**Kick-off: six-drawer bedroom dresser with mirror**

Our bedroom range has no dresser. Customers with small bedrooms want to store folded clothes and dress at a mirror in one place. We need a six-drawer dresser with a framed mirror, painted gloss cream and grey. The paint must show no cracked joints on the mirror's face, in rooms at 35 to 65 % humidity.

**Numbers and cost**
- 120 a year.
- Works cost of at most €450, and no more than €1,000 for special tooling.

**Room**
- At most 1,400 mm wide and 520 mm deep, over everything that sticks out.
- Top surface 680 to 850 mm above the floor, with its outer corners rounded for children's heads.
- At least 90 mm clear underneath for cleaning.
- Two people carry it upstairs: no single lift over 55 kg.

**Use**
- Each drawer: at least 450 x 290 x 110 mm clear inside, 10 kg of clothes, at least 300 mm of travel, and 30 N or less to open when full.
- Gaps round the drawer fronts even, and no wider than 3 mm.
- The top carries 50 kg, wherever it is put, and sags no more than 2 mm.
- At least 700 x 700 mm of visible mirror.

**Safety**
- Not every customer will fix it to the wall. Unfixed, on carpet that lifts the rear by 10 mm, it must stay upright with all six drawers open and either 10 kg in each or a 25 kg child hanging on the edge of one.
- Fixed to the wall, it must also withstand a 200 N forward pull near the top of the mirror.
- The fixing must suit masonry, and stud walls with studs at 400 to 610 mm centres, wherever the studs fall.

Processes and suppliers are open.

**Design reasoning**

## Tipping sets the layout

The hard case is an unfixed dresser with every drawer out. A 25 kg child on a drawer edge 346 mm ahead of the tipping line gives 25 x 9.81 x 0.346 = 85 N m. Clothes of 10 kg in each drawer, centred 153 mm ahead, give 60 x 9.81 x 0.153 = 90 N m. Weight must therefore sit at the rear, but the 55 kg lift limits it.

| Choice | Taken | Rejected | Why |
|---|---|---|---|
| Drawers | two columns of three | one column of six | 6 x (110 + 16 for the floor) + 36 of boards + 90 below = 882 mm, over 850 |
| | | three columns of two | under 400 mm inside each drawer, even at 1,400 overall |
| Runners | three-rail ball slides | wooden runners | 0.3 x 14.6 kg x 9.81 = 43 N to open |
| Slide length | 350 | 300 | 277 mm inside the box |
| | | 450 | 563 mm overall depth |
| Mirror | carried by the dresser | hung on the wall | loses about 60 N m of holding moment |
| Back | 25 mm board and two rails, the lower of steel | thin sheet | loses most of 211 N m |
| Panels | MDF | solid beech | 394 mm moves about 4 mm with the seasons, and costs more |

A 400 slide would fit, but 350 already gives the room inside and uses less board.

## Weight where it helps

The 25 mm back, a 130 x 40 beech upper rail and a steel lower rail of the same section weigh about 52 kg and act 413 mm behind the tipping line: 52 x 9.81 x 0.413 = 211 N m. The back also squares the case and takes the mirror's screws.

The whole weighs about 131 kg, centred some 287 mm behind the line, which gives 369 N m. Pulling out six empty drawers takes away about 99, leaving 270. Carpet takes another 1,285 N x 0.505 m x sin 1.6° = 18, leaving about 252. On that slope the child's moment rises to 90 N m and the clothes' to 97, together 187.

A beech lower rail would be 33 kg lighter and leave only about 117 N m, so child and clothes together would tip the dresser. The steel comes in two halves of 18 kg, screwed on upstairs to keep the lift light. Each half hangs on two screws at its middle, 90 N apiece.

## A case that stays square and carries its middle

Top, sides and bottom are 18 mm MDF. A square joint in 18 mm board leaves little to round off, so a beech quarter-round joins top and side. Its radii of 30 outside and 12 inside keep the wall at 18 mm.

Without a divider the top would sag about 20 mm under 500 N spread. With one, each 569.5 mm bay of 18 mm board would sag 5 x 250 x 569.5³ / (384 x 2,700 x 191,500) = 1.2 mm. The divider is 25 mm thick because slide screws enter it from both faces, 11.8 mm each.

On one spot in mid-bay, 500 N would sag that board 500 x 569.5³ / (48 x 2,700 x 191,500) = 3.7 mm. A 12 mm lining is therefore glued under each bay, behind the drawer fronts, and makes the top 30 mm thick. Spread, the load now sags it 0.3 mm; on one spot, 500 x 569.5³ / (48 x 2,700 x 835,000) = 0.9. At the front edge only about 225 mm of the depth helps: 500 x 569.5³ / (48 x 2,700 x 481,000) = 1.5.

The divider stands at the middle of the bottom, so a 40 x 25 beech apron is glued under the front edge. The back stiffens the rear edge. With all drawers out and full, and 50 kg at the top's front edge, the bottom's front would still dip about 5 mm. An adjustable foot therefore stands close behind the apron, under the divider. It then bears about 1,370 N and is rated for 200 kg.

Each leg has a shoulder under the case and a horn up its outside. The shoulder takes the weight; glue and three screws resist rocking. The front legs stand flush with the 6 mm beading, which brings the tipping line to 1 mm ahead of the case. With 50 kg on a rear corner of the top, one glide bears about 121 kg, so the glides are rated for 150.

## Drawers that fit without hand work

The slides need a box 25.4 to 26.4 mm narrower than its opening, but 15 mm plywood varies. Each side is therefore cut to 14 mm, measured from its outer face, where the ends' shoulders bear. The box comes out 543.4 wide in 569.5, whatever the sheet measures.

The fronts are separate. Their screws pass through 8 mm holes, so a front can shift 2 mm each way to even the gaps.

## Holding the mirror

The frame is routed in one from 25 mm MDF, so its face has no joint to crack. The offcut gives two dividers. The glass has 2 mm of room at each edge and a 10 mm lap.

The mirror leans back 5° on a rebated foot strip. Two 25 mm plywood supports run from the frame down the back of the case. The rear rails fit between them, so both share one 40 mm layer against the wall.

## Reaching the studs

Two slots through the back and upper rail let a wall screw sit anywhere from 40 to 410 mm either side of the middle. The 12 mm width passes drill and plug. A recess sinks washer and head behind the drawer.

## Materials and processes

At 120 a year no mould or die pays, and the cost aim points to stock sheet, planed strip and bought hardware.

| Pieces | Material | Process | What it asks |
|---|---|---|---|
| Top and its linings, sides, bottom, divider | MDF | sawn, drilled, tongued where needed, painted | stock thickness |
| Back, mirror frame | 25 mm MDF | routed, rebated, painted | round inside corners |
| Drawer fronts | 18 mm MDF | routed, drilled, painted | eased edges that hold paint |
| Beading | MDF | top piece routed with both corners, others ripped and mitred; painted | cutter radius |
| Corner rails, foot strip | beech | cut from moulding; rails painted, strip bare | one constant section |
| Legs | beech | routed, shoulder sawn square, drilled, painted | other inside radii larger than the cutter's |
| Apron, edge strips | beech | cut from strip, painted | straight lengths |
| Upper rear rail | beech | sawn, drilled, slotted, varnished | eased edges |
| Lower rear rail | steel flat bar | sawn in two halves, drilled, painted | stock section, eased edges |
| Drawer boxes | 15, 12 and 6 mm plywood | sawn, grooved, drilled, varnished | through grooves |
| Mirror supports | plywood | routed, drilled, varnished | flat outline |
| Mirror backing | 3 mm MDF | sawn, drilled | plain rectangle |

Bought: slides rated 45 kg a pair, bow handles at 96 mm centres, ground-edge mirror glass with blocks and pads, glides, adjustable middle foot, dowels, screws and wall fixings.

## Order of assembly

1. Screw slides to divider and sides while these lie flat.
2. Glue the linings under the top, then join bottom, divider, apron, middle foot and top.
3. Add the sides, already carrying corner rails and legs.
4. Glue and screw on the back, then the upper rear rail and beading.
5. Build the mirror face down: glass, pads, backing, supports.
6. Glue each drawer box round its floor; add rails, front and handle.
7. On site, screw on the lower rear rail, fit the mirror, fix the case to the wall, turn the middle foot down until it just bears, then push in the drawers.

## Check against the brief

| Target | Verdict |
|---|---|
| €450, €1,000 tooling | not costed, and the price of 37 kg of steel is still to be worked out; stock materials, bought hardware and the reused offcut serve it |
| 1,400 x 520 | met: 1,240 across the legs, 463 from handles to rear rails |
| Top 680 to 850, rounded | met: 758, radius 30 |
| 90 clear below | met: 110 under the apron, and 552 wide on each side of the middle foot |
| 55 kg lift | met: about 48 without drawers, mirror and lower rear rail, whose halves are 18 each |
| Drawer inside | met: 513 x 324 x 124, clear of screw heads |
| 300 travel | met: 350 |
| 30 N to open | to be tested; depends on the slide's catch |
| Gaps up to 3 | met: 2 bare, 1.84 painted |
| 50 kg on the top, 2 mm | met at first, with the middle foot set: 0.3 if spread, 0.9 on one spot in mid-bay and 1.5 on one at the front edge; missed on either spot under a load left for years, as MDF's creep factor of 2.25 makes these 0.9 x 3.25 = 2.9 and 1.5 x 3.25 = 4.9: a stiffer lining has to be worked out before release, then tested |
| Mirror 700 x 700 | met: 830 x 790 |
| Unfixed stability | met by calculation, 252 against 97 N m, or against 187 for child and clothes together; to be tested, as are the slides and the front's screws under the child |
| 200 N on the mirror | with the drawers shut the weight alone gives 351 N m on carpet against 200 x 1.70 = 340, too close to rely on without the wall screws; with the drawers out and full the wall screws take (340 + 97 - 252) / 0.693 = 267 N together, or one takes it alone where only one stud is in reach; each support sees about 100 x 970 / (19.5 x 40² / 6) = 19 MPa at its top case screw, and more at the countersink; to be tested |
| Any stud position | met in masonry, with 8 x 50 plugs, and at studs up to 410 centres; partly missed above that, where the dresser may have to move up to 40 mm; a batten screwed to the wall first, let into the upper rail and as long (897 mm), must take the wall screws, as it always crosses a stud; its fixing to one stud has to be worked out |
| Paint and humidity | one-piece frame serves it; the strips glued to its sides are painted separately and meet it at an eased edge; to be tested |

The model that follows still lacks the batten and the stiffer lining, and isn't to be released without them. Weak spots:
- About 206 N at the top of the mirror tips an unfixed dresser on carpet, and about 148 N does so with the empty drawers out. Wall fixing stays the advice; the buyer must be asked whether a warning on the mirror is enough, or the mirror has to be lower.
- Until the drawers are in, about 29 N backward at the top of the mirror tips a case that stands away from the wall, so one of the two people must hold it, and the fitting instructions must say so.
- The stability figures need the mirror and the lower rear rail in place. Without the mirror about 192 N m remains, against 97, but that is too close to child and clothes together, 90 + 97 = 187, which could then still tip the dresser. The instructions must forbid using it without the mirror or without the lower rear rail.
- The middle foot only helps once it is turned down to the floor.
- The handle leaves 18.5 mm for fingers at its middle but only 15 mm at 24 mm to each side; a higher bow has to be found, or the buyer asked to try this one.
- Painted gaps of 1.84 mm leave little room for error, hence the adjustable fronts.

design.py (build123d, millimetres) builds the pieces and their assembly, and ends with product, the parts list, where each made piece names the folder of its shop programs. Its other words: bodies: what moves as one, the first standing still; joins: how the copies of a body hold; joints: a tree, each at 0 in the pose drawn; stops: copies that meet at the end of a range; order: each copy with the way it comes from, and how far; show: about six seconds of the product at work; stands: false if it is held, hung or bolted down; carries: the load of its use; yearly: how many are made in a year; spec: the ratings, loads, sizes and flows of such a product.

FILE: design.py
"""Six-drawer dresser with a leaning mirror."""
import math

from build123d import *


# Drawer fronts and case
WIDTH, DEPTH, UNDER = 1200, 400, 150  # UNDER: floor to the underside of the case
BOARD, CORNER_R = 18, 30
FRONT_H, GAP, FRONT_EASE, FRONT_SET = 188, 2, 1, 3  # FRONT_SET: behind the case's front edges
INNER = WIDTH / 2 - BOARD
FRONT_W = INNER - 1.5 * GAP
CASE_H = 2 * BOARD + 3 * FRONT_H + 4 * GAP
SIDE_H = CASE_H - CORNER_R
FRONT_X = (GAP + FRONT_W) / 2
ROWS = [BOARD + GAP + FRONT_H / 2 + row * (FRONT_H + GAP) for row in (2, 1, 0)]
BEAD_T, BEAD_R = 6, 5
APRON_H, APRON_T, EASE = 40, 25, 1.5  # EASE: on the long edges of apron, rear rails, edge strips and drawer boxes
APRON_SCREWS = (-500, -170, 170, 500)
DIVIDER_T = 25  # takes slide screws from both faces
LINING_T, LINING_ROOM = 12, 1  # a lining glued under each bay makes the top 30 thick; LINING_ROOM: at both its ends
TONGUE_T, TONGUE_L, PLAY = 6, 8, 0.4
DOWEL_YS, FACE_BORE, EDGE_BORE = (60, 188, 316), 12, 20

# The back carries the mirror's supports and the rear rails centre them; the weight of all three balances six open drawers
BACK_T, FLANGE_T = 25, 6  # the back is rebated into the case; its flange covers the rear edges
SIDE_D, BACK_Y = DEPTH - FLANGE_T, DEPTH - BACK_T
BACK_XS, BACK_ZS = (-480, -160, 160, 480), (200, 400)
RAIL_H, RAIL_ROOM = 130, 1  # the rails lie between the supports, and against the wall
HALF_X = 224.5  # the lower rail is steel, in two halves centred so far from the middle
RAIL_ZS = (CASE_H - RAIL_H / 2, RAIL_H / 2)
RAIL_SCREWS = [(x, z) for x in (-HALF_X, HALF_X) for z in (-35, 35)]

SLOT_ENDS, SLOT_W, RECESS_W, RECESS_D = (40, 410), 12, 36, 6  # the recess sinks washer and head behind the drawer
WALL_X = 300  # or anywhere along the slot
WASHER_D, WASHER_T, WASHER_HOLE = 30, 1.5, 6.4
PLUG_D, PLUG_L = 8, 50

# Legs
LEG_T, LEG_EASE, LEG_YS = 38, 2, (13, 364)  # the front legs stand flush with the beads
HORN_T, HORN_H, HORN_R = 20, 100, 16
KNEE_W, KNEE_H, KNEE_DROP, KNEE_R = 38, 40, 14, 12
SHIN, TOE = (-23, 16), (-20, 12)  # inner and outer face, from the case's side
LEG_SCREWS = (30, 53, 76)
GLIDE_D, GLIDE_H, GLIDE_R, GLIDE_SINK = 30, 4, 1, 1  # GLIDE_SINK: its screw's head above the floor
MID_Y, MID_PLATE, MID_PLATE_T, MID_PITCH = 56, 60, 5, 44  # the adjustable middle foot, behind the apron and under the divider
MID_STEM_D, MID_BORE, MID_PAD_D, MID_PAD_H = 30, 20, 50, 10

# Handles
HANDLE_L, HANDLE_PITCH, HANDLE_RISE = 136, 96, 22
HANDLE_SECTIONS = ((0, 12, 7), (0.25, 11, 6.5), (0.5, 8, 6), (0.75, 5.5, 5.5), (1, 8, 7))  # share of the half bow, width, thickness
LEAF_L, LEAF_W, BOSS_D, BOSS_H = 30, 13, 12, 11
PEARL_D, PEARL_AT = 8, 0.7  # a pearl on each neck, at this share of the half bow, and at each tip
HANDLE_TAP = 8.5

# Mirror
FRAME_W, FRAME_H, FRAME_T, BORDER = 1030, 990, 25, 100
STRIP_T = 10
SIGHT_R = 3  # the cutter's radius in the corners of the opening
LEAN, MIRROR_Y = 5, 307
SIGHT_W, SIGHT_H = FRAME_W - 2 * BORDER, FRAME_H - 2 * BORDER
GLASS_LIP, GLASS_T, GLASS_LAP, GLASS_ROOM = 8, 4, 10, 2
PAD_W, PAD_T, PAD_ROOM = 20, 3, 2  # foam pads, squeezed by a third
BLOCK_L, BLOCK_X = 60, 210
BACKING_T, BACKING_LAP, BACKING_ROOM, BACKING_EDGE = 3, 31, 1, 9
BACKING_SPOTS = (-300, 0, 300)
REBATES = ((GLASS_LAP + GLASS_ROOM, FRAME_T - GLASS_LIP), (BACKING_LAP + BACKING_ROOM, FRAME_T - GLASS_LIP - GLASS_T - PAD_ROOM))  # width, depth
REBATE_R = 6
FOOT_L, FOOT_H, FOOT_FRONT, FOOT_REAR, FOOT_LIP = 1064, 22, 22, 45, 6
SUPPORT_X, SUPPORT_T, SUPPORT_D, SUPPORT_R = 462, 25, 40, 10
SUPPORT_SCREWS, SUPPORT_END, SUPPORT_KNEE = (-300, 0, 300), 30, 60

# Screws: diameter, length; clearance and pilot drills for each diameter
CASE_SCREW, BACK_SCREW, BACKING_SCREW, SUPPORT_SCREW = (4, 35), (3, 20), (3, 14), (5, 60)  # countersunk
SLIDE_SCREW, FRONT_SCREW, WALL_SCREW = (4, 13, 8, 1.5), (4, 25, 15, 2.5), (6, 120, 15, 3)  # flat-seated, with the head's diameter and height
CLEAR, PILOT = {3: 3.2, 4: 4.5, 5: 5.5}, {3: 2, 4: 2.8, 5: 3.5, 6: 4.2}
HANDLE_SCREW_D, HANDLE_SCREW_L, PAN_D, PAN_H = 4, 25, 8, 3.1

# Fluted dowel 8 x 30
DOWEL_D = 8  # diameter, and the drill's
DOWEL_L = 30  # length
DOWEL_FLUTES = 16  # glue flutes round the dowel (0: plain)
DOWEL_FLUTE_R = 0.4  # radius of a flute, which is also its depth
DOWEL_CHAMFER = 1  # chamfer at both ends

# Ball-bearing slide 45 x 350; case and boxes are drilled to its pattern, for screws with heads under 2 high, which don't meet in the divider
SLIDE_H = 45  # height of the slide
SLIDE_L = 350  # length, shut
SLIDE_DEEP = 12.7  # thickness, from cabinet to drawer
SLIDE_T = 1.2  # steel thickness
SLIDE_BALL = 3.5  # ball diameter
SLIDE_MH = 37.4  # height of the middle rail
SLIDE_DH = 29.8  # height of the drawer rail
SLIDE_CX = [37, 165, 325]  # screw holes of the cabinet rail, back from the front end
SLIDE_DX = [35, 175, 315]  # screw holes of the drawer rail, back from the front end
SLIDE_HOLE = 4.5  # screw hole
SLIDE_STEP = SLIDE_L / 2  # each of the two moving rails gives half the stroke
SLIDE_STOP, SLIDE_TAB, SLIDE_BUFFER = 12, 4, 3  # the stops' place behind the front end, their size, and the buffer's
SLIDE_WEB, LEVER_L, LEVER_CATCH = 3.4, 40, 1.5  # underside of the middle rail's web; the release lever
SLIDE_GIVE = 0.35  # each slide is spread by this less 0.1 of paint and varnish: the middle of the 0 to 0.5 that it allows
SLIDE_SET = 0.5  # behind the drawer front
SLIDE_Y = FRONT_SET + BOARD + SLIDE_SET

# Drawer boxes
BOX_T, END_T, BOX_H, FLOOR_T, FLOOR_UP, GROOVE = 15, 12, 140, 6, 10, 6
SEAT_T = 14  # a side is cut to this thickness under the ends' shoulders, so that the sheet's own doesn't change the box's width
BOX_W = INNER - DIVIDER_T / 2 - 2 * (SLIDE_DEEP + SLIDE_GIVE)
BOX_D = SLIDE_L + 2 * SLIDE_SET
BOX_X = (INNER + DIVIDER_T / 2) / 2
INSIDE_W, END_L = BOX_W - 2 * BOX_T, BOX_W - 2 * SEAT_T  # END_L: from shoulder to shoulder
HOUSING_Y = BOX_D / 2 - END_T + GROOVE / 2
FLOOR_Z = FLOOR_UP - BOX_H / 2
FRONT_SCREWS = [(x, z) for x in (-210, 210) for z in (-30, 45)]
FRONT_FLOAT = 2  # the front can be shifted so far each way to even its gaps, before its screws are tightened

BOTH = (-1, 1)
C, LO, HI = Align.CENTER, Align.MIN, Align.MAX
X, Y, Z = Vector(1, 0, 0), Vector(0, 1, 0), Vector(0, 0, 1)
LEANED = Pos(0, 0, FOOT_LIP) * Rot(-LEAN, 0, 0) * Pos(0, 0, FRAME_H / 2)  # the middle of the frame's back, from the foot strip

# Where screws meet the faces of the case, from the middle of its lower front edge
BACK_SPOTS = [(x, DEPTH, z) for z in (BOARD / 2, CASE_H - BOARD / 2) for x in BACK_XS] + [(s * (INNER + BOARD / 2), DEPTH, z) for s in BOTH for z in BACK_ZS]
RAIL_SPOTS = [(x, level + z) for level in RAIL_ZS for x, z in RAIL_SCREWS]
TAIL_ZS = sorted({z for _, z in RAIL_SPOTS})
SLIDE_SPOTS = [(SLIDE_Y + y, z) for z in ROWS for y in SLIDE_CX]
APRON_Y = APRON_T / 2
MID_SPOTS = [(s * MID_PITCH / 2, t * MID_PITCH / 2) for s in BOTH for t in BOTH]  # from the middle foot's axis
BACKING_OUT = BACKING_LAP - BACKING_EDGE


def round_glass(out):
    """The places of the backing's screws, or of the pads beside them, so far outside the sight edge."""
    return [p for s in BOTH for u in BACKING_SPOTS for p in ((u, s * (SIGHT_H / 2 + out)), (s * (SIGHT_W / 2 + out), u))]


def facing(normal, points):
    return [Plane(p, z_dir=normal).location for p in points]


def bore(normal, points, d, depth):
    """Holes into the face that looks along the normal."""
    with Locations(*facing(normal, points)):
        Cylinder(d / 2, depth, align=(C, C, HI), mode=Mode.SUBTRACT)


def pilot(normal, points, screw, through):
    """Pilot holes for a screw that has first passed through so much."""
    bore(normal, points, PILOT[screw[0]], screw[1] - through)


def countersink(normal, points, screw, depth):
    with Locations(*facing(normal, points)):
        CounterSinkHole(CLEAR[screw[0]] / 2, screw[0], depth, counter_sink_angle=90)


def wall_slots(plane, width, depth):
    """Both slots for the wall screws, from a plane whose origin lies midway between them."""
    with BuildSketch(plane) as slots:
        with GridLocations(sum(SLOT_ENDS), 0, 2, 1):
            SlotCenterToCenter(SLOT_ENDS[1] - SLOT_ENDS[0], width)
    extrude(slots.sketch, amount=-depth, mode=Mode.SUBTRACT)


def make_top():
    """Origin: the middle of its lower front edge."""
    with BuildPart() as top:
        with BuildSketch(Plane.XZ):
            with Locations((0, BOARD / 2)):
                Rectangle(WIDTH - 2 * CORNER_R, BOARD)
                Rectangle(WIDTH - 2 * CORNER_R + 2 * TONGUE_L, TONGUE_T)
        extrude(amount=-SIDE_D)
        bore(-Z, [(0, y, 0) for y in DOWEL_YS], DOWEL_D, FACE_BORE)
        pilot(Y, [(x, SIDE_D, BOARD / 2) for x in BACK_XS], BACK_SCREW, FLANGE_T)
    return top.part


def make_corner_rail():
    """A quarter-round moulding about the y axis, grooved for the top and the side."""
    with BuildPart() as rail:
        with BuildSketch(Plane.XZ):
            Circle(CORNER_R)
            Circle(CORNER_R - BOARD, mode=Mode.SUBTRACT)
            Rectangle(CORNER_R, CORNER_R, align=LO, mode=Mode.INTERSECT)
            with PolarLocations(CORNER_R - BOARD / 2, 2, angular_range=180):
                Rectangle(TONGUE_T + PLAY, 2 * (TONGUE_L + 1), mode=Mode.SUBTRACT)
        extrude(amount=SIDE_D / 2, both=True)
    return rail.part


def make_side(hand):
    """hand: 1 right, -1 left. Origin: the lower front corner of its inner face."""
    with BuildPart() as side:
        with BuildSketch(Plane.XZ):
            with Locations((hand * BOARD / 2, 0)):
                Rectangle(BOARD, SIDE_H, align=(C, LO))
                Rectangle(TONGUE_T, SIDE_H + TONGUE_L, align=(C, LO))
        extrude(amount=-SIDE_D)
        bore(-hand * X, [(0, y, BOARD / 2) for y in DOWEL_YS], DOWEL_D, FACE_BORE)
        pilot(-hand * X, [(0, y, z) for y, z in SLIDE_SPOTS], SLIDE_SCREW, SLIDE_T)
        countersink(-hand * X, [(0, y, z) for y in LEG_YS for z in LEG_SCREWS], CASE_SCREW, BOARD)
        pilot(Y, [(hand * BOARD / 2, SIDE_D, z) for z in BACK_ZS], BACK_SCREW, FLANGE_T)
    return side.part


def make_bottom():
    with BuildPart() as bottom:
        Box(2 * INNER, SIDE_D, BOARD, align=(C, LO, LO))
        bore(Z, [(0, y, BOARD) for y in DOWEL_YS], DOWEL_D, FACE_BORE)
        for s in BOTH:
            bore(s * X, [(s * INNER, y, BOARD / 2) for y in DOWEL_YS], DOWEL_D, EDGE_BORE)
        countersink(Z, [(x, APRON_Y, BOARD) for x in APRON_SCREWS], CASE_SCREW, BOARD)
        pilot(-Z, [(x, MID_Y + y, 0) for x, y in MID_SPOTS], BACK_SCREW, MID_PLATE_T)
        pilot(Y, [(x, SIDE_D, BOARD / 2) for x in BACK_XS], BACK_SCREW, FLANGE_T)
    return bottom.part


def make_divider():
    """Stands between the drawer fronts and the back"""
    with BuildPart() as divider:
        with Locations((0, SLIDE_Y + SLIDE_L / 2, BOARD)):
            Box(DIVIDER_T, SLIDE_L, CASE_H - 2 * BOARD, align=(C, C, LO))
        bore(X, [(DIVIDER_T / 2, y, z) for y, z in SLIDE_SPOTS], PILOT[SLIDE_SCREW[0]], DIVIDER_T)
        bore(-Z, [(0, y, BOARD) for y in DOWEL_YS], DOWEL_D, EDGE_BORE)
        bore(Z, [(0, y, CASE_H - BOARD) for y in DOWEL_YS], DOWEL_D, EDGE_BORE)
    return divider.part


def make_rear_rail(upper):
    """The whole upper rail, or half the lower one. Origin: the middle of the face that lies on the back"""
    middle = 0 if upper else HALF_X
    with BuildPart() as rail:
        Box(2 * (SUPPORT_X - RAIL_ROOM - middle) - SUPPORT_T, SUPPORT_D, RAIL_H, align=(C, LO, C))
        fillet(rail.edges().filter_by(Axis.X), EASE)
        countersink(Y, [(x - middle, SUPPORT_D, z) for x, z in RAIL_SCREWS if upper or x > 0], SUPPORT_SCREW, SUPPORT_D)
        if upper:
            wall_slots(Plane.XZ, SLOT_W, SUPPORT_D)
    return rail.part


def make_back():
    with BuildPart() as back:
        with BuildSketch(Plane.XZ.offset(-DEPTH)) as outline:
            Rectangle(WIDTH, CASE_H, align=(C, LO))
            fillet(outline.vertices().group_by(Axis.Y)[-1], CORNER_R)
        extrude(amount=FLANGE_T)
        with BuildSketch(Plane.XZ.offset(-DEPTH)):
            offset(outline.sketch_local, -BOARD - PLAY / 2)
        extrude(amount=BACK_T)
        for width, depth in ((SLOT_W, BACK_T), (RECESS_W, RECESS_D)):
            wall_slots(Plane.XZ.shift_origin((0, 0, RAIL_ZS[0])).offset(-BACK_Y), width, depth)
        countersink(Y, BACK_SPOTS, BACK_SCREW, FLANGE_T)
        pilot(Y, [(x, DEPTH, z) for x, z in RAIL_SPOTS] + [(s * SUPPORT_X, DEPTH, z) for s in BOTH for z in TAIL_ZS], SUPPORT_SCREW, SUPPORT_D)
    return back.part


def make_top_bead():
    """Runs along the top and round both corners. Origin: midway between the corners' centres, on its back."""
    with BuildPart() as bead:
        with BuildSketch():
            with Locations((0, CORNER_R)):
                RectangleRounded(WIDTH, CASE_H, CORNER_R, align=(C, HI))
            offset(amount=-BOARD, mode=Mode.SUBTRACT)
        extrude(amount=BEAD_T)
        fillet(bead.edges().group_by(Axis.Z)[-1], BEAD_R)
        split(bisect_by=Plane.XZ, keep=Keep.BOTTOM)
    return bead.part


def make_bead(length, mitres):
    """A straight bead along x, its outer edge toward -y; mitres: the ends that are mitred."""
    with BuildPart() as bead:
        Box(length, BOARD, BEAD_T, align=(C, C, LO))
        fillet(bead.edges().filter_by(Axis.X).group_by(Axis.Z)[-1], BEAD_R)
        for s in mitres:
            split(bisect_by=Plane((s * length / 2, -BOARD / 2, 0), z_dir=(-s, -1, 0)))
    return bead.part


def make_apron():
    with BuildPart() as apron:
        Box(WIDTH - 2 * KNEE_W, APRON_T, APRON_H, align=(C, C, HI))
        fillet(apron.edges().filter_by(Axis.X), EASE)
        pilot(Z, [(x, 0, 0) for x in APRON_SCREWS], CASE_SCREW, BOARD)
    return apron.part


def make_leg():
    """Origin: the inside corner of the shoulder on which the case sits."""
    floor, shin = GLIDE_H - UNDER, -KNEE_H - KNEE_DROP
    with BuildPart() as leg:
        with BuildSketch(Plane.XZ) as outline:
            Polygon((0, 0), (-KNEE_W, 0), (-KNEE_W, -KNEE_H), (SHIN[0], shin), (TOE[0], floor), (TOE[1], floor), (SHIN[1], -KNEE_H),
                    (HORN_T, KNEE_DROP - KNEE_H), (HORN_T, HORN_H), (0, HORN_H), align=None)
            fillet(outline.vertices().filter_by_position(Axis.Y, shin - 1, -1), KNEE_R)
            fillet(outline.vertices().group_by(Axis.Y)[-1].sort_by(Axis.X)[-1], HORN_R)
        extrude(amount=LEG_T / 2, both=True)
        fillet(leg.faces().filter_by(Axis.Y).edges(), LEG_EASE)
        pilot(-X, [(0, 0, z) for z in LEG_SCREWS], CASE_SCREW, BOARD)
        pilot(-Z, [(sum(TOE) / 2, 0, floor)], BACK_SCREW, GLIDE_H - GLIDE_SINK)
    return leg.part


def make_front(hand=0):
    """hand: the side whose upper corner follows the case's. Origin: the middle of its face."""
    with BuildPart() as front:
        Box(FRONT_W, BOARD, FRONT_H, align=(C, LO, C))
        if hand:
            fillet(front.edges().filter_by(Axis.Y).sort_by_distance((hand * FRONT_W, 0, FRONT_H))[0], CORNER_R - BOARD - GAP)
        fillet(front.edges().group_by(Axis.Y)[0], FRONT_EASE)
        bore(-Y, [(s * HANDLE_PITCH / 2, 0, 0) for s in BOTH], CLEAR[HANDLE_SCREW_D], BOARD)
        pilot(Y, [(x, BOARD, z) for x, z in FRONT_SCREWS], FRONT_SCREW, END_T)
    return front.part


def make_box_side():
    """Serves both hands. Origin: the middle of its inner face, which looks along -x."""
    with BuildPart() as side:
        Box(BOX_T, BOX_D, BOX_H, align=(LO, C, C))
        fillet(side.edges().filter_by(Axis.Y), EASE)
        with Locations(*[(0, s * (BOX_D - END_T) / 2, 0) for s in BOTH]):
            Box(BOX_T - SEAT_T, END_T, BOX_H, align=(LO, C, C), mode=Mode.SUBTRACT)  # the seats
        with Locations(*[(0, s * HOUSING_Y, 0) for s in BOTH]):
            Box(BOX_T - SEAT_T + GROOVE + PLAY, GROOVE + PLAY, BOX_H, align=(LO, C, C), mode=Mode.SUBTRACT)
        with Locations((0, 0, FLOOR_Z)):
            Box(GROOVE + PLAY, BOX_D, FLOOR_T + PLAY, align=(LO, C, LO), mode=Mode.SUBTRACT)
        pilot(X, [(BOX_T, y - SLIDE_L / 2, 0) for y in SLIDE_DX], SLIDE_SCREW, SLIDE_T)
    return side.part


def make_box_end(hand=0):
    """hand: the column whose front it carries, 0 for a back. Origin: the middle of its inner face, which looks along +y."""
    with BuildPart() as end:
        Box(END_L + 2 * GROOVE, END_T, BOX_H, align=(C, HI, C))
        fillet(end.edges().filter_by(Axis.X), EASE)
        with Locations(*[(s * (END_L + GROOVE) / 2, -GROOVE, 0) for s in BOTH]):
            Box(GROOVE, END_T, BOX_H, align=(C, HI, C), mode=Mode.SUBTRACT)  # leaves the tongues
        with Locations((0, 0, FLOOR_Z)):
            Box(BOX_W, GROOVE, FLOOR_T + PLAY, align=(C, HI, LO), mode=Mode.SUBTRACT)
        if hand:
            middle = hand * (FRONT_X - BOX_X)
            bore(Y, [(middle + s * HANDLE_PITCH / 2, 0, 0) for s in BOTH], PAN_D + 2 * FRONT_FLOAT, END_T)  # room for the handle screws' heads
            bore(Y, [(middle + x, 0, z) for x, z in FRONT_SCREWS], FRONT_SCREW[0] + 2 * FRONT_FLOAT, END_T)
    return end.part


def make_sheet(x, y, z):
    with BuildPart() as sheet:
        Box(x, y, z)
    return sheet.part


def make_box_floor():
    lap = 2 * GROOVE - 1
    return make_sheet(INSIDE_W + lap, BOX_D - 2 * END_T + lap, FLOOR_T)


def make_top_lining():
    return make_sheet(WIDTH / 2 - CORNER_R - DIVIDER_T / 2 - 2 * LINING_ROOM, SLIDE_L, LINING_T)

def make_frame():
    """Cut in one from a sheet, so that its face has no joint. Origin: the middle of its back."""
    with BuildPart() as frame:
        with BuildSketch(Plane.XZ):
            Rectangle(FRAME_W, FRAME_H)
            RectangleRounded(SIGHT_W, SIGHT_H, SIGHT_R, mode=Mode.SUBTRACT)
        extrude(amount=FRAME_T)
        for width, depth in REBATES:
            with BuildSketch(Plane.XZ):
                Rectangle(SIGHT_W + 2 * width, SIGHT_H + 2 * width)
                with GridLocations(SIGHT_W + 2 * (width - REBATE_R), SIGHT_H + 2 * width, 2, 2):
                    Circle(REBATE_R)  # runs on past the square corner of glass or backing
            extrude(amount=depth, mode=Mode.SUBTRACT)
        pilot(Y, [(x, -REBATES[1][1], z) for x, z in round_glass(BACKING_OUT)], BACKING_SCREW, BACKING_T)
        pilot(Y, [(s * SUPPORT_X, 0, z) for s in BOTH for z in SUPPORT_SCREWS], SUPPORT_SCREW, SUPPORT_D)
    return frame.part


def make_edge_strip():
    with BuildPart() as strip:
        with BuildSketch():
            RectangleRounded(STRIP_T, FRAME_T, EASE)
        extrude(amount=FRAME_H / 2, both=True)
    return strip.part


def make_backing():
    with BuildPart() as backing:
        Box(SIGHT_W + 2 * BACKING_LAP, BACKING_T, SIGHT_H + 2 * BACKING_LAP, align=(C, LO, C))
        countersink(Y, [(x, BACKING_T, z) for x, z in round_glass(BACKING_OUT)], BACKING_SCREW, BACKING_T)
    return backing.part


def on_back(y, z):
    """Where a point of the leaning frame lies in the foot strip's y and z."""
    p = (LEANED * Pos(0, y, z)).position
    return p.Y, p.Z


HEEL = ((FOOT_H - FOOT_LIP) * math.tan(math.radians(LEAN)), FOOT_H)  # where the frame's back leaves the foot strip


def make_foot_strip():
    """A moulding whose rebate seats the frame at its lean."""
    toe = on_back(-FOOT_FRONT, -FRAME_H / 2)
    with BuildPart() as strip:
        with BuildSketch(Plane.YZ):
            Polygon((toe[0], 0), (FOOT_REAR, 0), (FOOT_REAR, FOOT_H), HEEL, (0, FOOT_LIP), toe, align=None)
        extrude(amount=FOOT_L / 2, both=True)
    return strip.part

def make_support():
    """Up the frame's back, over the foot strip, and down the back of the case"""
    rear, end = DEPTH - MIRROR_Y, min(TAIL_ZS) - CASE_H - SUPPORT_END
    high, low = SUPPORT_SCREWS[-1] + SUPPORT_END, SUPPORT_SCREWS[0] - SUPPORT_END
    round_corners = [(rear + SUPPORT_D, end), (rear + SUPPORT_D, SUPPORT_KNEE), on_back(SUPPORT_D, low), on_back(SUPPORT_D, high)]
    with BuildPart() as support:
        with BuildSketch(Plane.YZ) as outline:
            Polygon(HEEL, (rear, FOOT_H), (rear, end), *round_corners, on_back(0, high), align=None)
            fillet([outline.vertices().sort_by_distance((*p, 0))[0] for p in [(rear, FOOT_H), *round_corners]], SUPPORT_R)
        extrude(amount=SUPPORT_T / 2, both=True)
        countersink(Y, [(0, rear + SUPPORT_D, z - CASE_H) for z in TAIL_ZS], SUPPORT_SCREW, SUPPORT_D)
        countersink(Y.rotate(Axis.X, -LEAN), [(0, *on_back(SUPPORT_D, z)) for z in SUPPORT_SCREWS], SUPPORT_SCREW, SUPPORT_D)
    return support.part


# Bought parts

def make_handle():
    """A bow that swells in the middle, on two leaf-shaped feet, with pearls; M4 at 96 centres. Its feet stand on z = 0."""
    half, sag = HANDLE_PITCH / 2, HANDLE_RISE - BOSS_H / 2
    r = (half ** 2 + sag ** 2) / (2 * sag)
    with BuildPart() as leaf:
        with BuildSketch():
            Ellipse(LEAF_L / 2, LEAF_W / 2)
            split(bisect_by=Plane.XZ)
        revolve(axis=Axis.X)
    with BuildPart() as handle:
        for share, wide, thick in [(-u, w, t) for u, w, t in HANDLE_SECTIONS[:0:-1]] + list(HANDLE_SECTIONS):
            a = share * math.asin(half / r)
            with BuildSketch(Plane((r * math.sin(a), 0, HANDLE_RISE - r * (1 - math.cos(a))), x_dir=Y, z_dir=(math.cos(a), 0, -math.sin(a)))):
                Ellipse(wide / 2, thick / 2)
        loft()
        with Locations(*[(s * (HANDLE_L - LEAF_L) / 2, 0, 0) for s in BOTH]):
            add(leaf.part)
        with Locations(*[(s * half, 0, BOSS_H - BOSS_D / 2) for s in BOTH]):
            Sphere(BOSS_D / 2)
        a = PEARL_AT * math.asin(half / r)
        with Locations(*[(s * x, 0, z) for s in BOTH for x, z in ((r * math.sin(a), HANDLE_RISE - r * (1 - math.cos(a))), (HANDLE_L / 2 - PEARL_D / 4, PEARL_D / 4))]):
            Sphere(PEARL_D / 2)
        split(bisect_by=Plane.XY)
        bore(-Z, [(s * half, 0, 0) for s in BOTH], HANDLE_SCREW_D, HANDLE_TAP)
    return handle.part


def make_wood_screw(d, length):
    with BuildPart() as screw:
        with BuildSketch(Plane.XZ):
            Polygon((0, 0), (0, -length), (0.04 * d, -length), (d / 2, 1.2 * d - length), (d / 2, -d / 2), (d, 0), align=None)
        revolve()
    return screw.part


def make_flat_screw(d, length, head_d, head_h):
    """A wood screw whose head is flat underneath."""
    with BuildPart() as screw:
        Cylinder(head_d / 2, head_h, align=(C, C, LO))
        fillet(screw.edges().sort_by(Axis.Z)[-1], head_h / 2)
        Cylinder(d / 2, length, align=(C, C, HI))
        chamfer(screw.edges().sort_by(Axis.Z)[0], 0.4 * d, 0.8 * d, reference=screw.faces().sort_by(Axis.Z)[0])
    return screw.part


def make_ring(d, hole, length):
    """The wall screw's washer, or its plug, whose fins aren't drawn"""
    with BuildPart() as ring:
        Cylinder(d / 2, length, align=(C, C, LO))
        Hole(hole / 2)
    return ring.part


def make_handle_screw():
    with BuildPart() as screw:
        Cylinder(PAN_D / 2, PAN_H, align=(C, C, LO))
        fillet(screw.edges().sort_by(Axis.Z)[-1], PAN_H / 2)
        Cylinder(HANDLE_SCREW_D / 2, HANDLE_SCREW_L, align=(C, C, HI))
    return screw.part


def make_glide():
    with BuildPart() as glide:
        Cylinder(GLIDE_D / 2, GLIDE_H, align=(C, C, HI))
        fillet(glide.edges().sort_by(Axis.Z)[0], GLIDE_R)
        countersink(-Z, [(0, 0, GLIDE_SINK - GLIDE_H)], BACK_SCREW, GLIDE_H)
    return glide.part


def make_middle_foot():
    """Its adjusting thread isn't drawn. Origin: the middle of its plate's upper face."""
    with BuildPart() as foot:
        Box(MID_PLATE, MID_PLATE, MID_PLATE_T, align=(C, C, HI))
        Cylinder(MID_STEM_D / 2, UNDER, align=(C, C, HI))
        with Locations((0, 0, -UNDER)):
            Cylinder(MID_PAD_D / 2, MID_PAD_H, align=(C, C, LO))
        bore(Z, [(0, 0, 0)], MID_BORE, UNDER - MID_PAD_H)
        countersink(-Z, [(x, y, -MID_PLATE_T) for x, y in MID_SPOTS], BACK_SCREW, MID_PLATE_T)
    return foot.part


def make_dowel():
    with BuildPart() as dowel:
        with BuildSketch():
            Circle(DOWEL_D / 2)
            for k in range(DOWEL_FLUTES):
                a = 2 * math.pi * (k + 0.5) / DOWEL_FLUTES
                with Locations((DOWEL_D / 2 * math.cos(a), DOWEL_D / 2 * math.sin(a))):
                    Circle(DOWEL_FLUTE_R, mode=Mode.SUBTRACT)
        extrude(amount=DOWEL_L / 2, both=True)
        with BuildPart(mode=Mode.INTERSECT):  # a wider rod whose chamfers trim the ends
            Cylinder(DOWEL_D / 2 + 1, DOWEL_L)
            chamfer(edges().filter_by(GeomType.CIRCLE), DOWEL_CHAMFER + 1)
    return dowel.part


def slide_channel(height, web, lip, turned, back, front):
    low = min(web, lip)
    with BuildPart() as rail:
        with BuildSketch(Plane.YZ.offset(back)):
            with Locations((0, low)):
                Rectangle(height, abs(lip - web), align=(Align.CENTER, Align.MIN))
            with Locations((0, low + (SLIDE_T if web < lip else -SLIDE_T))):
                Rectangle(height - 2 * SLIDE_T - 2 * turned, abs(lip - web), align=(Align.CENTER, Align.MIN), mode=Mode.SUBTRACT)
            with Locations((0, (web + lip) / 2)):
                Rectangle(height - 2 * SLIDE_T, abs(lip - web) - 2 * SLIDE_T, mode=Mode.SUBTRACT)  # the edges turn in over the balls
        extrude(amount=front - back)
        fillet(rail.edges().filter_by(Axis.X).group_by(Axis.Z)[0 if web < lip else -1], SLIDE_T)
    return rail.part


def make_slide_cabinet_rail():
    with BuildPart() as rail:
        add(slide_channel(SLIDE_H, 0, SLIDE_DEEP - 1.8, 1.5, -SLIDE_L, 0))
        with Locations(*[Location((-SLIDE_L / 2, s * (SLIDE_H + SLIDE_MH - 2 * SLIDE_T) / 4, 7.6), (0, 90, 0)) for s in (-1, 1)]):
            Cylinder(SLIDE_BALL / 2 + 0.05, SLIDE_L + 1, mode=Mode.SUBTRACT)  # the balls' tracks
        with Locations((-SLIDE_L, 0, 0)):
            Box(SLIDE_BUFFER, SLIDE_H / 3, SLIDE_DEEP - 0.5, align=(LO, C, LO))  # the rubber buffer at the back; its hold-in catch isn't drawn
        with Locations(*[(-x, 0, SLIDE_T) for x in SLIDE_CX]):
            Hole(SLIDE_HOLE / 2)
        with BuildSketch():
            with Locations(*[(-x - 16, 0) for x in SLIDE_CX[:2]]):
                SlotOverall(10, SLIDE_HOLE, rotation=90)
        extrude(amount=SLIDE_T, mode=Mode.SUBTRACT)  # to set the height
        with Locations(*[(-SLIDE_STOP, s * SLIDE_H / 4, SLIDE_T) for s in BOTH]):
            Box(SLIDE_TAB, SLIDE_TAB, SLIDE_WEB - SLIDE_T - 0.3, align=(LO, C, LO))  # tabs that stop the middle rail
    return rail.part


def make_slide_middle_rail():
    with BuildPart() as rail:
        add(slide_channel(SLIDE_MH, SLIDE_WEB, SLIDE_DEEP - 1.4, 1.5, SLIDE_BUFFER - SLIDE_L, -1))
        with Locations(*[(-x, 0, 4) for x in SLIDE_CX]):
            Hole(5)  # lets the cabinet's screws through
        with Locations(*[Location((-0.74 * SLIDE_L, s * (SLIDE_H + SLIDE_MH - 2 * SLIDE_T) / 4, 7.6), (0, 90, 0)) for s in (-1, 1)]):
            Cylinder(SLIDE_BALL / 2, 0.44 * SLIDE_L)  # the outer rows of balls, drawn as bars
        with Locations(*[Location((-0.26 * SLIDE_L, s * (SLIDE_MH + SLIDE_DH - 2 * SLIDE_T) / 4, 7.6), (0, 90, 0)) for s in (-1, 1)]):
            Cylinder(SLIDE_BALL / 2, 0.44 * SLIDE_L)  # the inner rows
        with Locations(*[(-SLIDE_STOP - SLIDE_STEP, s * SLIDE_H / 4, SLIDE_WEB) for s in BOTH]):
            Box(SLIDE_TAB, SLIDE_TAB, SLIDE_WEB - SLIDE_T - 0.3, align=(HI, C, HI))  # lugs that meet the cabinet rail's tabs
        with Locations((-SLIDE_STOP, 0, SLIDE_WEB + SLIDE_T)):
            Box(SLIDE_TAB, SLIDE_TAB, 2 * LEVER_CATCH, align=(LO, C, LO))  # the tab that the release lever meets
    return rail.part


def make_slide_drawer_rail():
    with BuildPart() as rail:
        add(slide_channel(SLIDE_DH, SLIDE_DEEP, 5.2, 0, SLIDE_BUFFER - SLIDE_L, 0))
        with Locations(*[Location((-SLIDE_L / 2, s * (SLIDE_MH + SLIDE_DH - 2 * SLIDE_T) / 4, 7.6), (0, 90, 0)) for s in (-1, 1)]):
            Cylinder(SLIDE_BALL / 2 + 0.05, SLIDE_L + 1, mode=Mode.SUBTRACT)
        with Locations(*[(-x, 0, SLIDE_DEEP) for x in SLIDE_DX]):
            Hole(SLIDE_HOLE / 2)
        nose, web, low = -SLIDE_STOP - SLIDE_STEP, SLIDE_DEEP - SLIDE_T, SLIDE_WEB + SLIDE_T + LEVER_CATCH
        with BuildSketch(Plane.XZ):
            Polygon((nose - LEVER_L, web), (nose - LEVER_L, web - SLIDE_T), (nose, low), (nose, low + SLIDE_T), (nose - LEVER_L + SLIDE_TAB, web), align=None)
        extrude(amount=SLIDE_TAB / 2, both=True)  # the release lever, which springs over the tab going in and butts on it coming out, is drawn rigid
    return rail.part


if __name__ == "__main__":
    CASE = Pos(0, 0, UNDER)
    FOOT = CASE * Pos(0, MIRROR_Y, CASE_H)
    MIRROR = FOOT * LEANED
    DRAWERS = [(hand, z) for z in ROWS for hand in BOTH]  # left then right, from the top
    FRONTS = [CASE * Pos(hand * FRONT_X, FRONT_SET, z) for hand, z in DRAWERS]
    BOXES = [CASE * Pos(hand * BOX_X, SLIDE_Y + SLIDE_L / 2, z) for hand, z in DRAWERS]
    SLIDES = [box * Plane((s * (BOX_W / 2 + SLIDE_DEEP + SLIDE_GIVE), -SLIDE_L / 2, 0), x_dir=-Y, z_dir=-s * X).location for box in BOXES for s in BOTH]
    LEGS = [CASE * Location((s * WIDTH / 2, y, 0), (0, 0, 90 - 90 * s)) for s in BOTH for y in LEG_YS]
    SINK = DOWEL_L / 2 - FACE_BORE + 1  # a dowel's middle lies this far into the edge-bored piece
    GLASS_Y = GLASS_LIP + GLASS_T / 2 - FRAME_T
    END_Y = BOX_D / 2 - END_T
    ANCHORS = [CASE * place for place in facing(-Y, [(s * WALL_X, BACK_Y + RECESS_D, RAIL_ZS[0]) for s in BOTH])]

    corner_rail, leg, glide, dowel = make_corner_rail(), make_leg(), make_glide(), make_dowel()
    front, box_side, box_back, box_floor = make_front(), make_box_side(), make_box_end(), make_box_floor()
    box_front = {hand: make_box_end(hand) for hand in BOTH}
    handle, handle_screw = make_handle(), make_handle_screw()
    cabinet_rail, middle_rail, drawer_rail = make_slide_cabinet_rail(), make_slide_middle_rail(), make_slide_drawer_rail()
    edge_strip, support = make_edge_strip(), make_support()
    half_rail, lining = make_rear_rail(False), make_top_lining()
    washer, plug = make_ring(WASHER_D, WASHER_HOLE, WASHER_T), make_ring(PLUG_D, PILOT[WALL_SCREW[0]], PLUG_L)
    pad, block = make_sheet(PAD_W, PAD_T, PAD_W), make_sheet(BLOCK_L, GLASS_T, GLASS_ROOM)
    screw = {size: make_wood_screw(*size) for size in (CASE_SCREW, BACK_SCREW, BACKING_SCREW, SUPPORT_SCREW)}
    screw |= {size: make_flat_screw(*size) for size in (SLIDE_SCREW, FRONT_SCREW, WALL_SCREW)}

    assembly = Compound(children=[
        CASE * make_bottom(),  # Bottom-1
        CASE * Pos(0, 0, CASE_H - BOARD) * make_top(),  # Top-1
        *[CASE * Pos(s * (WIDTH / 2 - CORNER_R + DIVIDER_T / 2) / 2, SLIDE_Y + SLIDE_L / 2, CASE_H - BOARD - LINING_T / 2) * lining for s in BOTH],  # Top lining
        CASE * Pos(-INNER, 0, 0) * make_side(-1),  # Left side-1
        CASE * Pos(INNER, 0, 0) * make_side(1),  # Right side-1
        *[CASE * Location((s * (WIDTH / 2 - CORNER_R), SIDE_D / 2, SIDE_H), (0, 0, 90 - 90 * s)) * corner_rail for s in BOTH],  # Corner rail
        CASE * make_divider(),  # Divider-1
        CASE * Pos(0, DEPTH, RAIL_ZS[0]) * make_rear_rail(True),  # Upper rail-1
        *[CASE * Pos(s * HALF_X, DEPTH, RAIL_ZS[1]) * half_rail for s in BOTH],  # Lower rail
        CASE * make_back(),  # Back-1
        CASE * Location((0, 0, SIDE_H), (90, 0, 0)) * make_top_bead(),  # Top bead-1
        CASE * Location((0, 0, BOARD / 2), (90, 0, 0)) * make_bead(WIDTH, BOTH),  # Bottom bead-1
        CASE * Location((-INNER - BOARD / 2, 0, SIDE_H / 2), (90, 0, -90)) * make_bead(SIDE_H, [1]),  # Left bead-1
        CASE * Location((INNER + BOARD / 2, 0, SIDE_H / 2), (90, 0, 90)) * make_bead(SIDE_H, [-1]),  # Right bead-1
        CASE * Pos(0, APRON_Y, 0) * make_apron(),  # Apron-1
        *[place * leg for place in LEGS],  # Leg
        *[place * Pos(sum(TOE) / 2, 0, GLIDE_H - UNDER) * glide for place in LEGS],  # Glide
        *[place * Location((sum(TOE) / 2, 0, GLIDE_SINK - UNDER), (180, 0, 0)) * screw[BACK_SCREW] for place in LEGS],  # Glide screw
        CASE * Pos(0, MID_Y, 0) * make_middle_foot(),  # Middle foot-1
        *[CASE * Location((x, MID_Y + y, -MID_PLATE_T), (180, 0, 0)) * screw[BACK_SCREW] for x, y in MID_SPOTS],  # Glide screw
        *[CASE * Pos(0, y, z) * dowel for z in (BOARD + SINK, CASE_H - BOARD - SINK) for y in DOWEL_YS],  # Dowel
        *[CASE * Location((s * (INNER - SINK), y, BOARD / 2), (0, 90, 0)) * dowel for s in BOTH for y in DOWEL_YS],  # Dowel
        *[place * Location((-BOARD, 0, z), (0, -90, 0)) * screw[CASE_SCREW] for place in LEGS for z in LEG_SCREWS],  # Case screw
        *[CASE * Pos(x, APRON_Y, BOARD) * screw[CASE_SCREW] for x in APRON_SCREWS],  # Case screw
        *[CASE * place * screw[BACK_SCREW] for place in facing(Y, BACK_SPOTS)],  # Back screw
        *[CASE * Location((x, DEPTH + SUPPORT_D, z), (-90, 0, 0)) * screw[SUPPORT_SCREW] for x, z in RAIL_SPOTS],  # Rail screw
        FRONTS[0] * make_front(-1),  # Top left front-1
        FRONTS[1] * make_front(1),  # Top right front-1
        *[place * front for place in FRONTS[2:]],  # Drawer front
        *[box * Pos(0, -END_Y, 0) * box_front[-1] for box in BOXES[::2]],  # Left box front
        *[box * Pos(0, -END_Y, 0) * box_front[1] for box in BOXES[1::2]],  # Right box front
        *[box * Location((0, END_Y, 0), (0, 0, 180)) * box_back for box in BOXES],  # Box back
        *[box * Location((s * INSIDE_W / 2, 0, 0), (0, 0, 90 - 90 * s)) * box_side for box in BOXES for s in BOTH],  # Box side
        *[box * Pos(0, 0, FLOOR_Z + FLOOR_T / 2) * box_floor for box in BOXES],  # Box floor
        *[place * Location((x, BOARD + END_T, z), (-90, 0, 0)) * screw[FRONT_SCREW] for place in FRONTS for x, z in FRONT_SCREWS],  # Front screw
        *[place * Rot(90, 0, 0) * handle for place in FRONTS],  # Handle
        *[place * Location((s * HANDLE_PITCH / 2, BOARD, 0), (-90, 0, 0)) * handle_screw for place in FRONTS for s in BOTH],  # Handle screw
        *[place * cabinet_rail for place in SLIDES],  # Cabinet rail
        *[place * middle_rail for place in SLIDES],  # Middle rail
        *[place * Pos(0, 0, SLIDE_GIVE) * drawer_rail for place in SLIDES],  # Drawer rail
        *[place * Pos(-x, 0, SLIDE_T) * screw[SLIDE_SCREW] for place in SLIDES for x in SLIDE_CX],  # Slide screw
        *[place * Location((-x, 0, SLIDE_DEEP + SLIDE_GIVE - SLIDE_T), (180, 0, 0)) * screw[SLIDE_SCREW] for place in SLIDES for x in SLIDE_DX],  # Slide screw
        MIRROR * make_frame(),  # Mirror frame-1
        *[MIRROR * Pos(s * (FRAME_W + STRIP_T) / 2, -FRAME_T / 2, 0) * edge_strip for s in BOTH],  # Edge strip

        MIRROR * Pos(0, GLASS_Y, 0) * make_sheet(SIGHT_W + 2 * GLASS_LAP, GLASS_T, SIGHT_H + 2 * GLASS_LAP),  # Mirror glass-1
        *[MIRROR * Pos(s * BLOCK_X, GLASS_Y, -SIGHT_H / 2 - GLASS_LAP - GLASS_ROOM / 2) * block for s in BOTH],  # Setting block
        *[MIRROR * Pos(x, GLASS_Y + (GLASS_T + PAD_T) / 2, z) * pad for x, z in round_glass(0)],  # Glass pad
        MIRROR * Pos(0, -REBATES[1][1], 0) * make_backing(),  # Mirror backing-1
        *[MIRROR * Location((x, BACKING_T - REBATES[1][1], z), (-90, 0, 0)) * screw[BACKING_SCREW] for x, z in round_glass(BACKING_OUT)],  # Backing screw
        FOOT * make_foot_strip(),  # Foot strip-1
        *[FOOT * Pos(s * SUPPORT_X, 0, 0) * support for s in BOTH],  # Mirror support
        *[MIRROR * Location((s * SUPPORT_X, SUPPORT_D, z), (-90, 0, 0)) * screw[SUPPORT_SCREW] for s in BOTH for z in SUPPORT_SCREWS],  # Support screw
        *[CASE * Location((s * SUPPORT_X, DEPTH + SUPPORT_D, z), (-90, 0, 0)) * screw[SUPPORT_SCREW] for s in BOTH for z in TAIL_ZS],  # Support screw
        *[place * Pos(0, 0, RECESS_D - BACK_T - SUPPORT_D - PLUG_L) * plug for place in ANCHORS],  # Wall plug
        *[place * washer for place in ANCHORS],  # Wall washer
        *[place * Pos(0, 0, WASHER_T) * screw[WALL_SCREW] for place in ANCHORS],  # Wall screw
    ])


def copies(name, first, count=1):
    return [f"{name}-{k}" for k in range(first, first + count)]


def put(names, way=None, travel=40):
    names = [names] if isinstance(names, str) else names
    return {"put": names, "from": list(way), "travel": travel} if way else {"put": names}


def glued(one, others):
    return [[one, other, "glue"] for other in others]


CREAM, GREY = "#dcc8a6 paint", "#625e5d paint"
MADE = {"Top": ("MDF", CREAM), "Left side": ("MDF", CREAM), "Right side": ("MDF", CREAM), "Bottom": ("MDF", CREAM), "Divider": ("MDF", CREAM), "Top lining": ("MDF", CREAM),
        "Corner rail": ("beech", GREY), "Upper rail": ("beech", "beech"), "Lower rail": ("mild steel", GREY), "Back": ("MDF", GREY), "Apron": ("beech", CREAM), "Leg": ("beech", GREY),
        "Top bead": ("MDF", GREY), "Bottom bead": ("MDF", GREY), "Left bead": ("MDF", GREY), "Right bead": ("MDF", GREY),
        "Drawer front": ("MDF", CREAM), "Top left front": ("MDF", CREAM), "Top right front": ("MDF", CREAM),
        **{name: ("plywood", "plywood") for name in ("Left box front", "Right box front", "Box back", "Box side", "Box floor", "Mirror support")},
        "Mirror frame": ("MDF", CREAM), "Edge strip": ("beech", GREY), "Mirror backing": ("MDF", "MDF"), "Foot strip": ("beech", "beech")}
SCREWS = {"Case screw": CASE_SCREW, "Back screw": BACK_SCREW, "Backing screw": BACKING_SCREW, "Support screw": SUPPORT_SCREW, "Rail screw": SUPPORT_SCREW, "Glide screw": BACK_SCREW}
FLAT_SCREWS = {"Slide screw": ("low flat-head runner screw", SLIDE_SCREW), "Front screw": ("washer-head drawer front screw", FRONT_SCREW), "Wall screw": ("washer-head wood screw", WALL_SCREW)}
SLIDE = {"bought": "three-rail telescopic ball runner, 350 long, 45 high, with end stops, hold-in catch and release lever, 45 kg a pair", "material": "zinc steel", "finish": "zinc steel"}
NAMES = [f"{row} {column}" for row in ("top", "middle", "bottom") for column in ("left", "right")]
FRONT_COPIES = ["Top left front-1", "Top right front-1", *copies("Drawer front", 1, 4)]
SIDES = ["Left side-1", "Right side-1"]
BEHIND, UP = Y.rotate(Axis.X, -LEAN), Z.rotate(Axis.X, -LEAN)  # out of the mirror's back, and up along it

bodies, joints, stops, joins, drawer_steps = {"case": ["Bottom-1"]}, [], [], [], []

for k, name in enumerate(NAMES):
    end, back, floor, sides = f"{'Right' if k % 2 else 'Left'} box front-{k // 2 + 1}", f"Box back-{k + 1}", f"Box floor-{k + 1}", copies("Box side", 2 * k + 1, 2)
    rails = copies("Drawer rail", 2 * k + 1, 2)
    steps = [put(end), put(floor, Y), put(back, Y), put(sides[0], -X), put(sides[1], X)]
    for i, s in enumerate(BOTH):
        steps += [put(rails[i], s * X), put(copies("Slide screw", 37 + 6 * k + 3 * i, 3), s * X)]
    steps += [put(FRONT_COPIES[k], -Y), put(copies("Front screw", 4 * k + 1, 4), Y), put(f"Handle-{k + 1}", -Y), put(copies("Handle screw", 2 * k + 1, 2), Y)]
    drawer_steps += [{"group": name, "steps": steps}, put("@" + name, -Y, DEPTH)]
    bodies[f"{name} runner"], bodies[f"{name} mate"] = [f"Middle rail-{2 * k + 1}"], [f"Middle rail-{2 * k + 2}"]
    bodies[f"{name} drawer"] = [copy for step in steps for copy in step["put"]]
    # Runner and mate are the middle rails of the left and the right slide; the stroke of 350 is the runner's and the drawer's together.
    # With both release levers pressed the drawer passes its stop and comes right out
    at = [BOTH[k % 2] * BOX_X, SLIDE_Y, UNDER + ROWS[k // 2]]
    joints += [{"name": f"{name} {moves}", "type": "slide", "on": on, "moves": f"{name} {moves}", "at": at, "axis": [0, -1, 0], "range": [0, SLIDE_STEP]}
               for on, moves in (("case", "runner"), (f"{name} runner", "drawer"), ("case", "mate"))]
    joints[-1]["after"] = {f"{name} drawer": SLIDE_STEP}  # both middle rails really float, and are dragged along by the drawer
    stops += [{"joint": f"{name} {joint}", "at": SLIDE_STEP, "between": [f"{one} rail-{n}", f"Middle rail-{n}"]}
              for joint, one, n in (("runner", "Cabinet", 2 * k + 1), ("mate", "Cabinet", 2 * k + 2), ("drawer", "Drawer", 2 * k + 1))]
    stops += [{"joint": f"{name} runner", "at": 0, "between": [f"Cabinet rail-{2 * k + 1}", f"Middle rail-{2 * k + 1}"]}]
    joins += glued(end, sides) + glued(back, sides) + glued(floor, sides)

joins += glued("Divider-1", ["Bottom-1", "Top-1", *copies("Dowel", 1, 6)]) + glued("Bottom-1", copies("Dowel", 1, 3)) + glued("Top-1", copies("Dowel", 4, 3))
joins += glued("Top-1", copies("Top lining", 1, 2)) + glued("Back-1", ["Top-1", "Bottom-1", *SIDES]) + glued("Apron-1", ["Bottom-1", "Leg-1", "Leg-3"])
joins += [["Top bead-1", "Top-1", "glue"], ["Bottom bead-1", "Bottom-1", "glue"], ["Left bead-1", SIDES[0], "glue"], ["Right bead-1", SIDES[1], "glue"]]
joins += glued("Mirror frame-1", ["Foot strip-1", *copies("Edge strip", 1, 2), *copies("Setting block", 1, 2)])
joins += glued("Mirror backing-1", copies("Glass pad", 1, 12)) + glued("Mirror glass-1", copies("Glass pad", 1, 12))
for i, side in enumerate(SIDES):
    dowels = copies("Dowel", 7 + 3 * i, 3)
    joins += glued(side, ["Bottom-1", f"Corner rail-{i + 1}", *copies("Leg", 2 * i + 1, 2), *dowels]) + glued("Top-1", [f"Corner rail-{i + 1}"]) + glued("Bottom-1", dowels)


def slides_on(face, way):
    """Steps that screw three slides to one of the four upright faces, counted from the left."""
    numbers = [face + 4 * row for row in range(3)]
    return [*[put([f"Cabinet rail-{n}", f"Middle rail-{n}"], way) for n in numbers], put([c for n in numbers for c in copies("Slide screw", 3 * n - 2, 3)], way)]


order = [put("Bottom-1"), put(copies("Dowel", 1, 3), Z),
         {"group": "divider", "steps": [put("Divider-1"), *slides_on(2, -X), *slides_on(3, X)]}, put("@divider", Z),
         put("Apron-1", -Z), put(copies("Case screw", 13, 4), Z), put("Middle foot-1", -Z), put(copies("Glide screw", 5, 4), -Z), put(copies("Dowel", 4, 3), Z),
         {"group": "lined top", "steps": [put("Top-1"), put(copies("Top lining", 1, 2), -Z)]}, put("@lined top", Z)]
for i, s in enumerate(BOTH):
    steps = [put(SIDES[i]), *slides_on(1 + 3 * i, -s * X), put(f"Corner rail-{i + 1}", Z), put(copies("Leg", 2 * i + 1, 2), s * X, 60),
             put(copies("Case screw", 6 * i + 1, 6), -s * X), put(copies("Glide", 2 * i + 1, 2), -Z), put(copies("Glide screw", 2 * i + 1, 2), -Z)]
    order += [put(copies("Dowel", 7 + 3 * i, 3), s * X), {"group": f"side {i + 1}", "steps": steps}, put(f"@side {i + 1}", s * X, 60)]
order += [put("Back-1", Y), put(copies("Back screw", 1, 12), Y), put("Upper rail-1", Y), put(copies("Rail screw", 1, 4), Y, 70),
          *[put(f"{name} bead-1", -Y) for name in ("Top", "Left", "Right", "Bottom")],
          put(copies("Lower rail", 1, 2), Y), put(copies("Rail screw", 5, 4), Y, 70)]  # on site
order += [{"group": "mirror", "steps": [
    put("Mirror frame-1"), put("Edge strip-1", -X), put("Edge strip-2", X), put("Foot strip-1", -UP), put(copies("Setting block", 1, 2), BEHIND), put("Mirror glass-1", BEHIND),
    put(copies("Glass pad", 1, 12), BEHIND), put("Mirror backing-1", BEHIND), put(copies("Backing screw", 1, 12), BEHIND),
    put(copies("Mirror support", 1, 2), Y, 80), put(copies("Support screw", 1, 6), BEHIND, 70)]},
    put("@mirror", Z, CASE_H), put(copies("Support screw", 7, 8), Y, 70),
    *[put(copies(f"Wall {name}", 1, 2), -Y, 130) for name in ("plug", "washer", "screw")], *drawer_steps]


def pull(share, *names):
    return {"move": {f"{name} {part}": share * SLIDE_STEP for name in names for part in ("runner", "mate", "drawer")}, "seconds": 1}


product = {
    "name": "Six-drawer dresser with mirror",
    "yearly": 120,
    "pieces": {
        **{name: {"folder": name.lower().replace(" ", "_"), "material": material, "finish": finish} for name, (material, finish) in MADE.items()},
        **{name: {"bought": f"WOOD {d}x{length}"} for name, (d, length) in SCREWS.items()},
        **{name: {"bought": f"{kind} {d} x {length}, head {head_d} x {head_h}", "material": "zinc steel", "finish": "zinc steel",
                  "threads": [{"male": True, "d": d, "pitch": -0.45 * d, "from": [0, 0, 0], "to": [0, 0, -length]}]} for name, (kind, (d, length, head_d, head_h)) in FLAT_SCREWS.items()},
        "Wall washer": {"bought": "large or penny washer M6, 30 x 1.5, zinc steel", "material": "mild steel", "finish": "zinc steel", "grams": 8},
        "Wall plug": {"bought": "nylon wall plug 8 x 50, for masonry; left out at a timber stud", "material": "PA6", "finish": "grey plastic", "grams": 2},
        "Handle screw": {"bought": f"ISO7045 M{HANDLE_SCREW_D}x{HANDLE_SCREW_L}"},
        "Handle": {"bought": "cabinet bow handle, 96 mm centres, M4, antique bronze", "material": "zinc", "finish": "#6b5234 paint", "grams": 48,
                   "threads": [{"male": False, "d": HANDLE_SCREW_D, "pitch": 0.7, "from": [s * HANDLE_PITCH / 2, 0, 0], "to": [s * HANDLE_PITCH / 2, 0, HANDLE_TAP]} for s in BOTH]},
        "Cabinet rail": {**SLIDE, "grams": 188}, "Middle rail": {**SLIDE, "grams": 178}, "Drawer rail": {**SLIDE, "grams": 142},
        "Dowel": {"bought": "wood dowel 8 x 30, beech, fluted", "material": "beech", "finish": "beech", "grams": 1.0},
        "Glide": {"bought": "screw-on furniture glide 30 x 4, nylon, 150 kg", "material": "PA6", "finish": "dark grey plastic", "grams": 3},
        "Middle foot": {"bought": "adjustable cabinet leg, 140 to 170 high, plate 60 x 60, 200 kg", "material": "PA6", "finish": "dark grey plastic", "grams": 100},
        "Mirror glass": {"bought": "silvered float glass 850 x 810 x 4, edges ground", "material": "glass", "finish": "mirror", "grams": 6890},
        "Setting block": {"bought": "glazing setting block 60 x 4 x 2", "material": "rubber EPDM", "finish": "black rubber", "grams": 0.6},
        "Glass pad": {"bought": "double-sided foam mirror pad 20 x 20 x 3", "material": "foam", "finish": "black rubber", "grams": 0.1}},
    "bodies": bodies,
    "joins": joins,
    "joints": joints,
    "stops": stops,
    "order": order,
    "stands": True,
    # The wall, which isn't drawn, holds the plugs. The wall screws help against a pull on the mirror while the drawers are out.
    "carries": [{"on": ["Top-1"], "newtons": 500}, {"on": copies("Box floor", 1, 6), "newtons": 600}],  # 50 kg on the top, 10 kg in each drawer
    "show": [pull(1, "top right"), pull(0, "top right"), pull(0.8, "middle left", "bottom right"), pull(0, "middle left", "bottom right"),
             pull(0.6, "top left", "middle right", "bottom left"), pull(0, "top left", "middle right", "bottom left")],
    "spec": {"size": [WIDTH + 2 * HORN_T, None, None],
             "work": [{"drive": "top right drawer", "by": "hand", "out": "top right drawer", "travel": SLIDE_STEP}],  # half of the stroke; the runner gives the rest
             "loads": [{"on": "Mirror frame-1", "newtons": 200, "way": [0, -1, 0], "at": list(Vector(0, MIRROR_Y, UNDER + CASE_H + FOOT_LIP) + UP * (FRAME_H - BORDER / 2))}]},
}
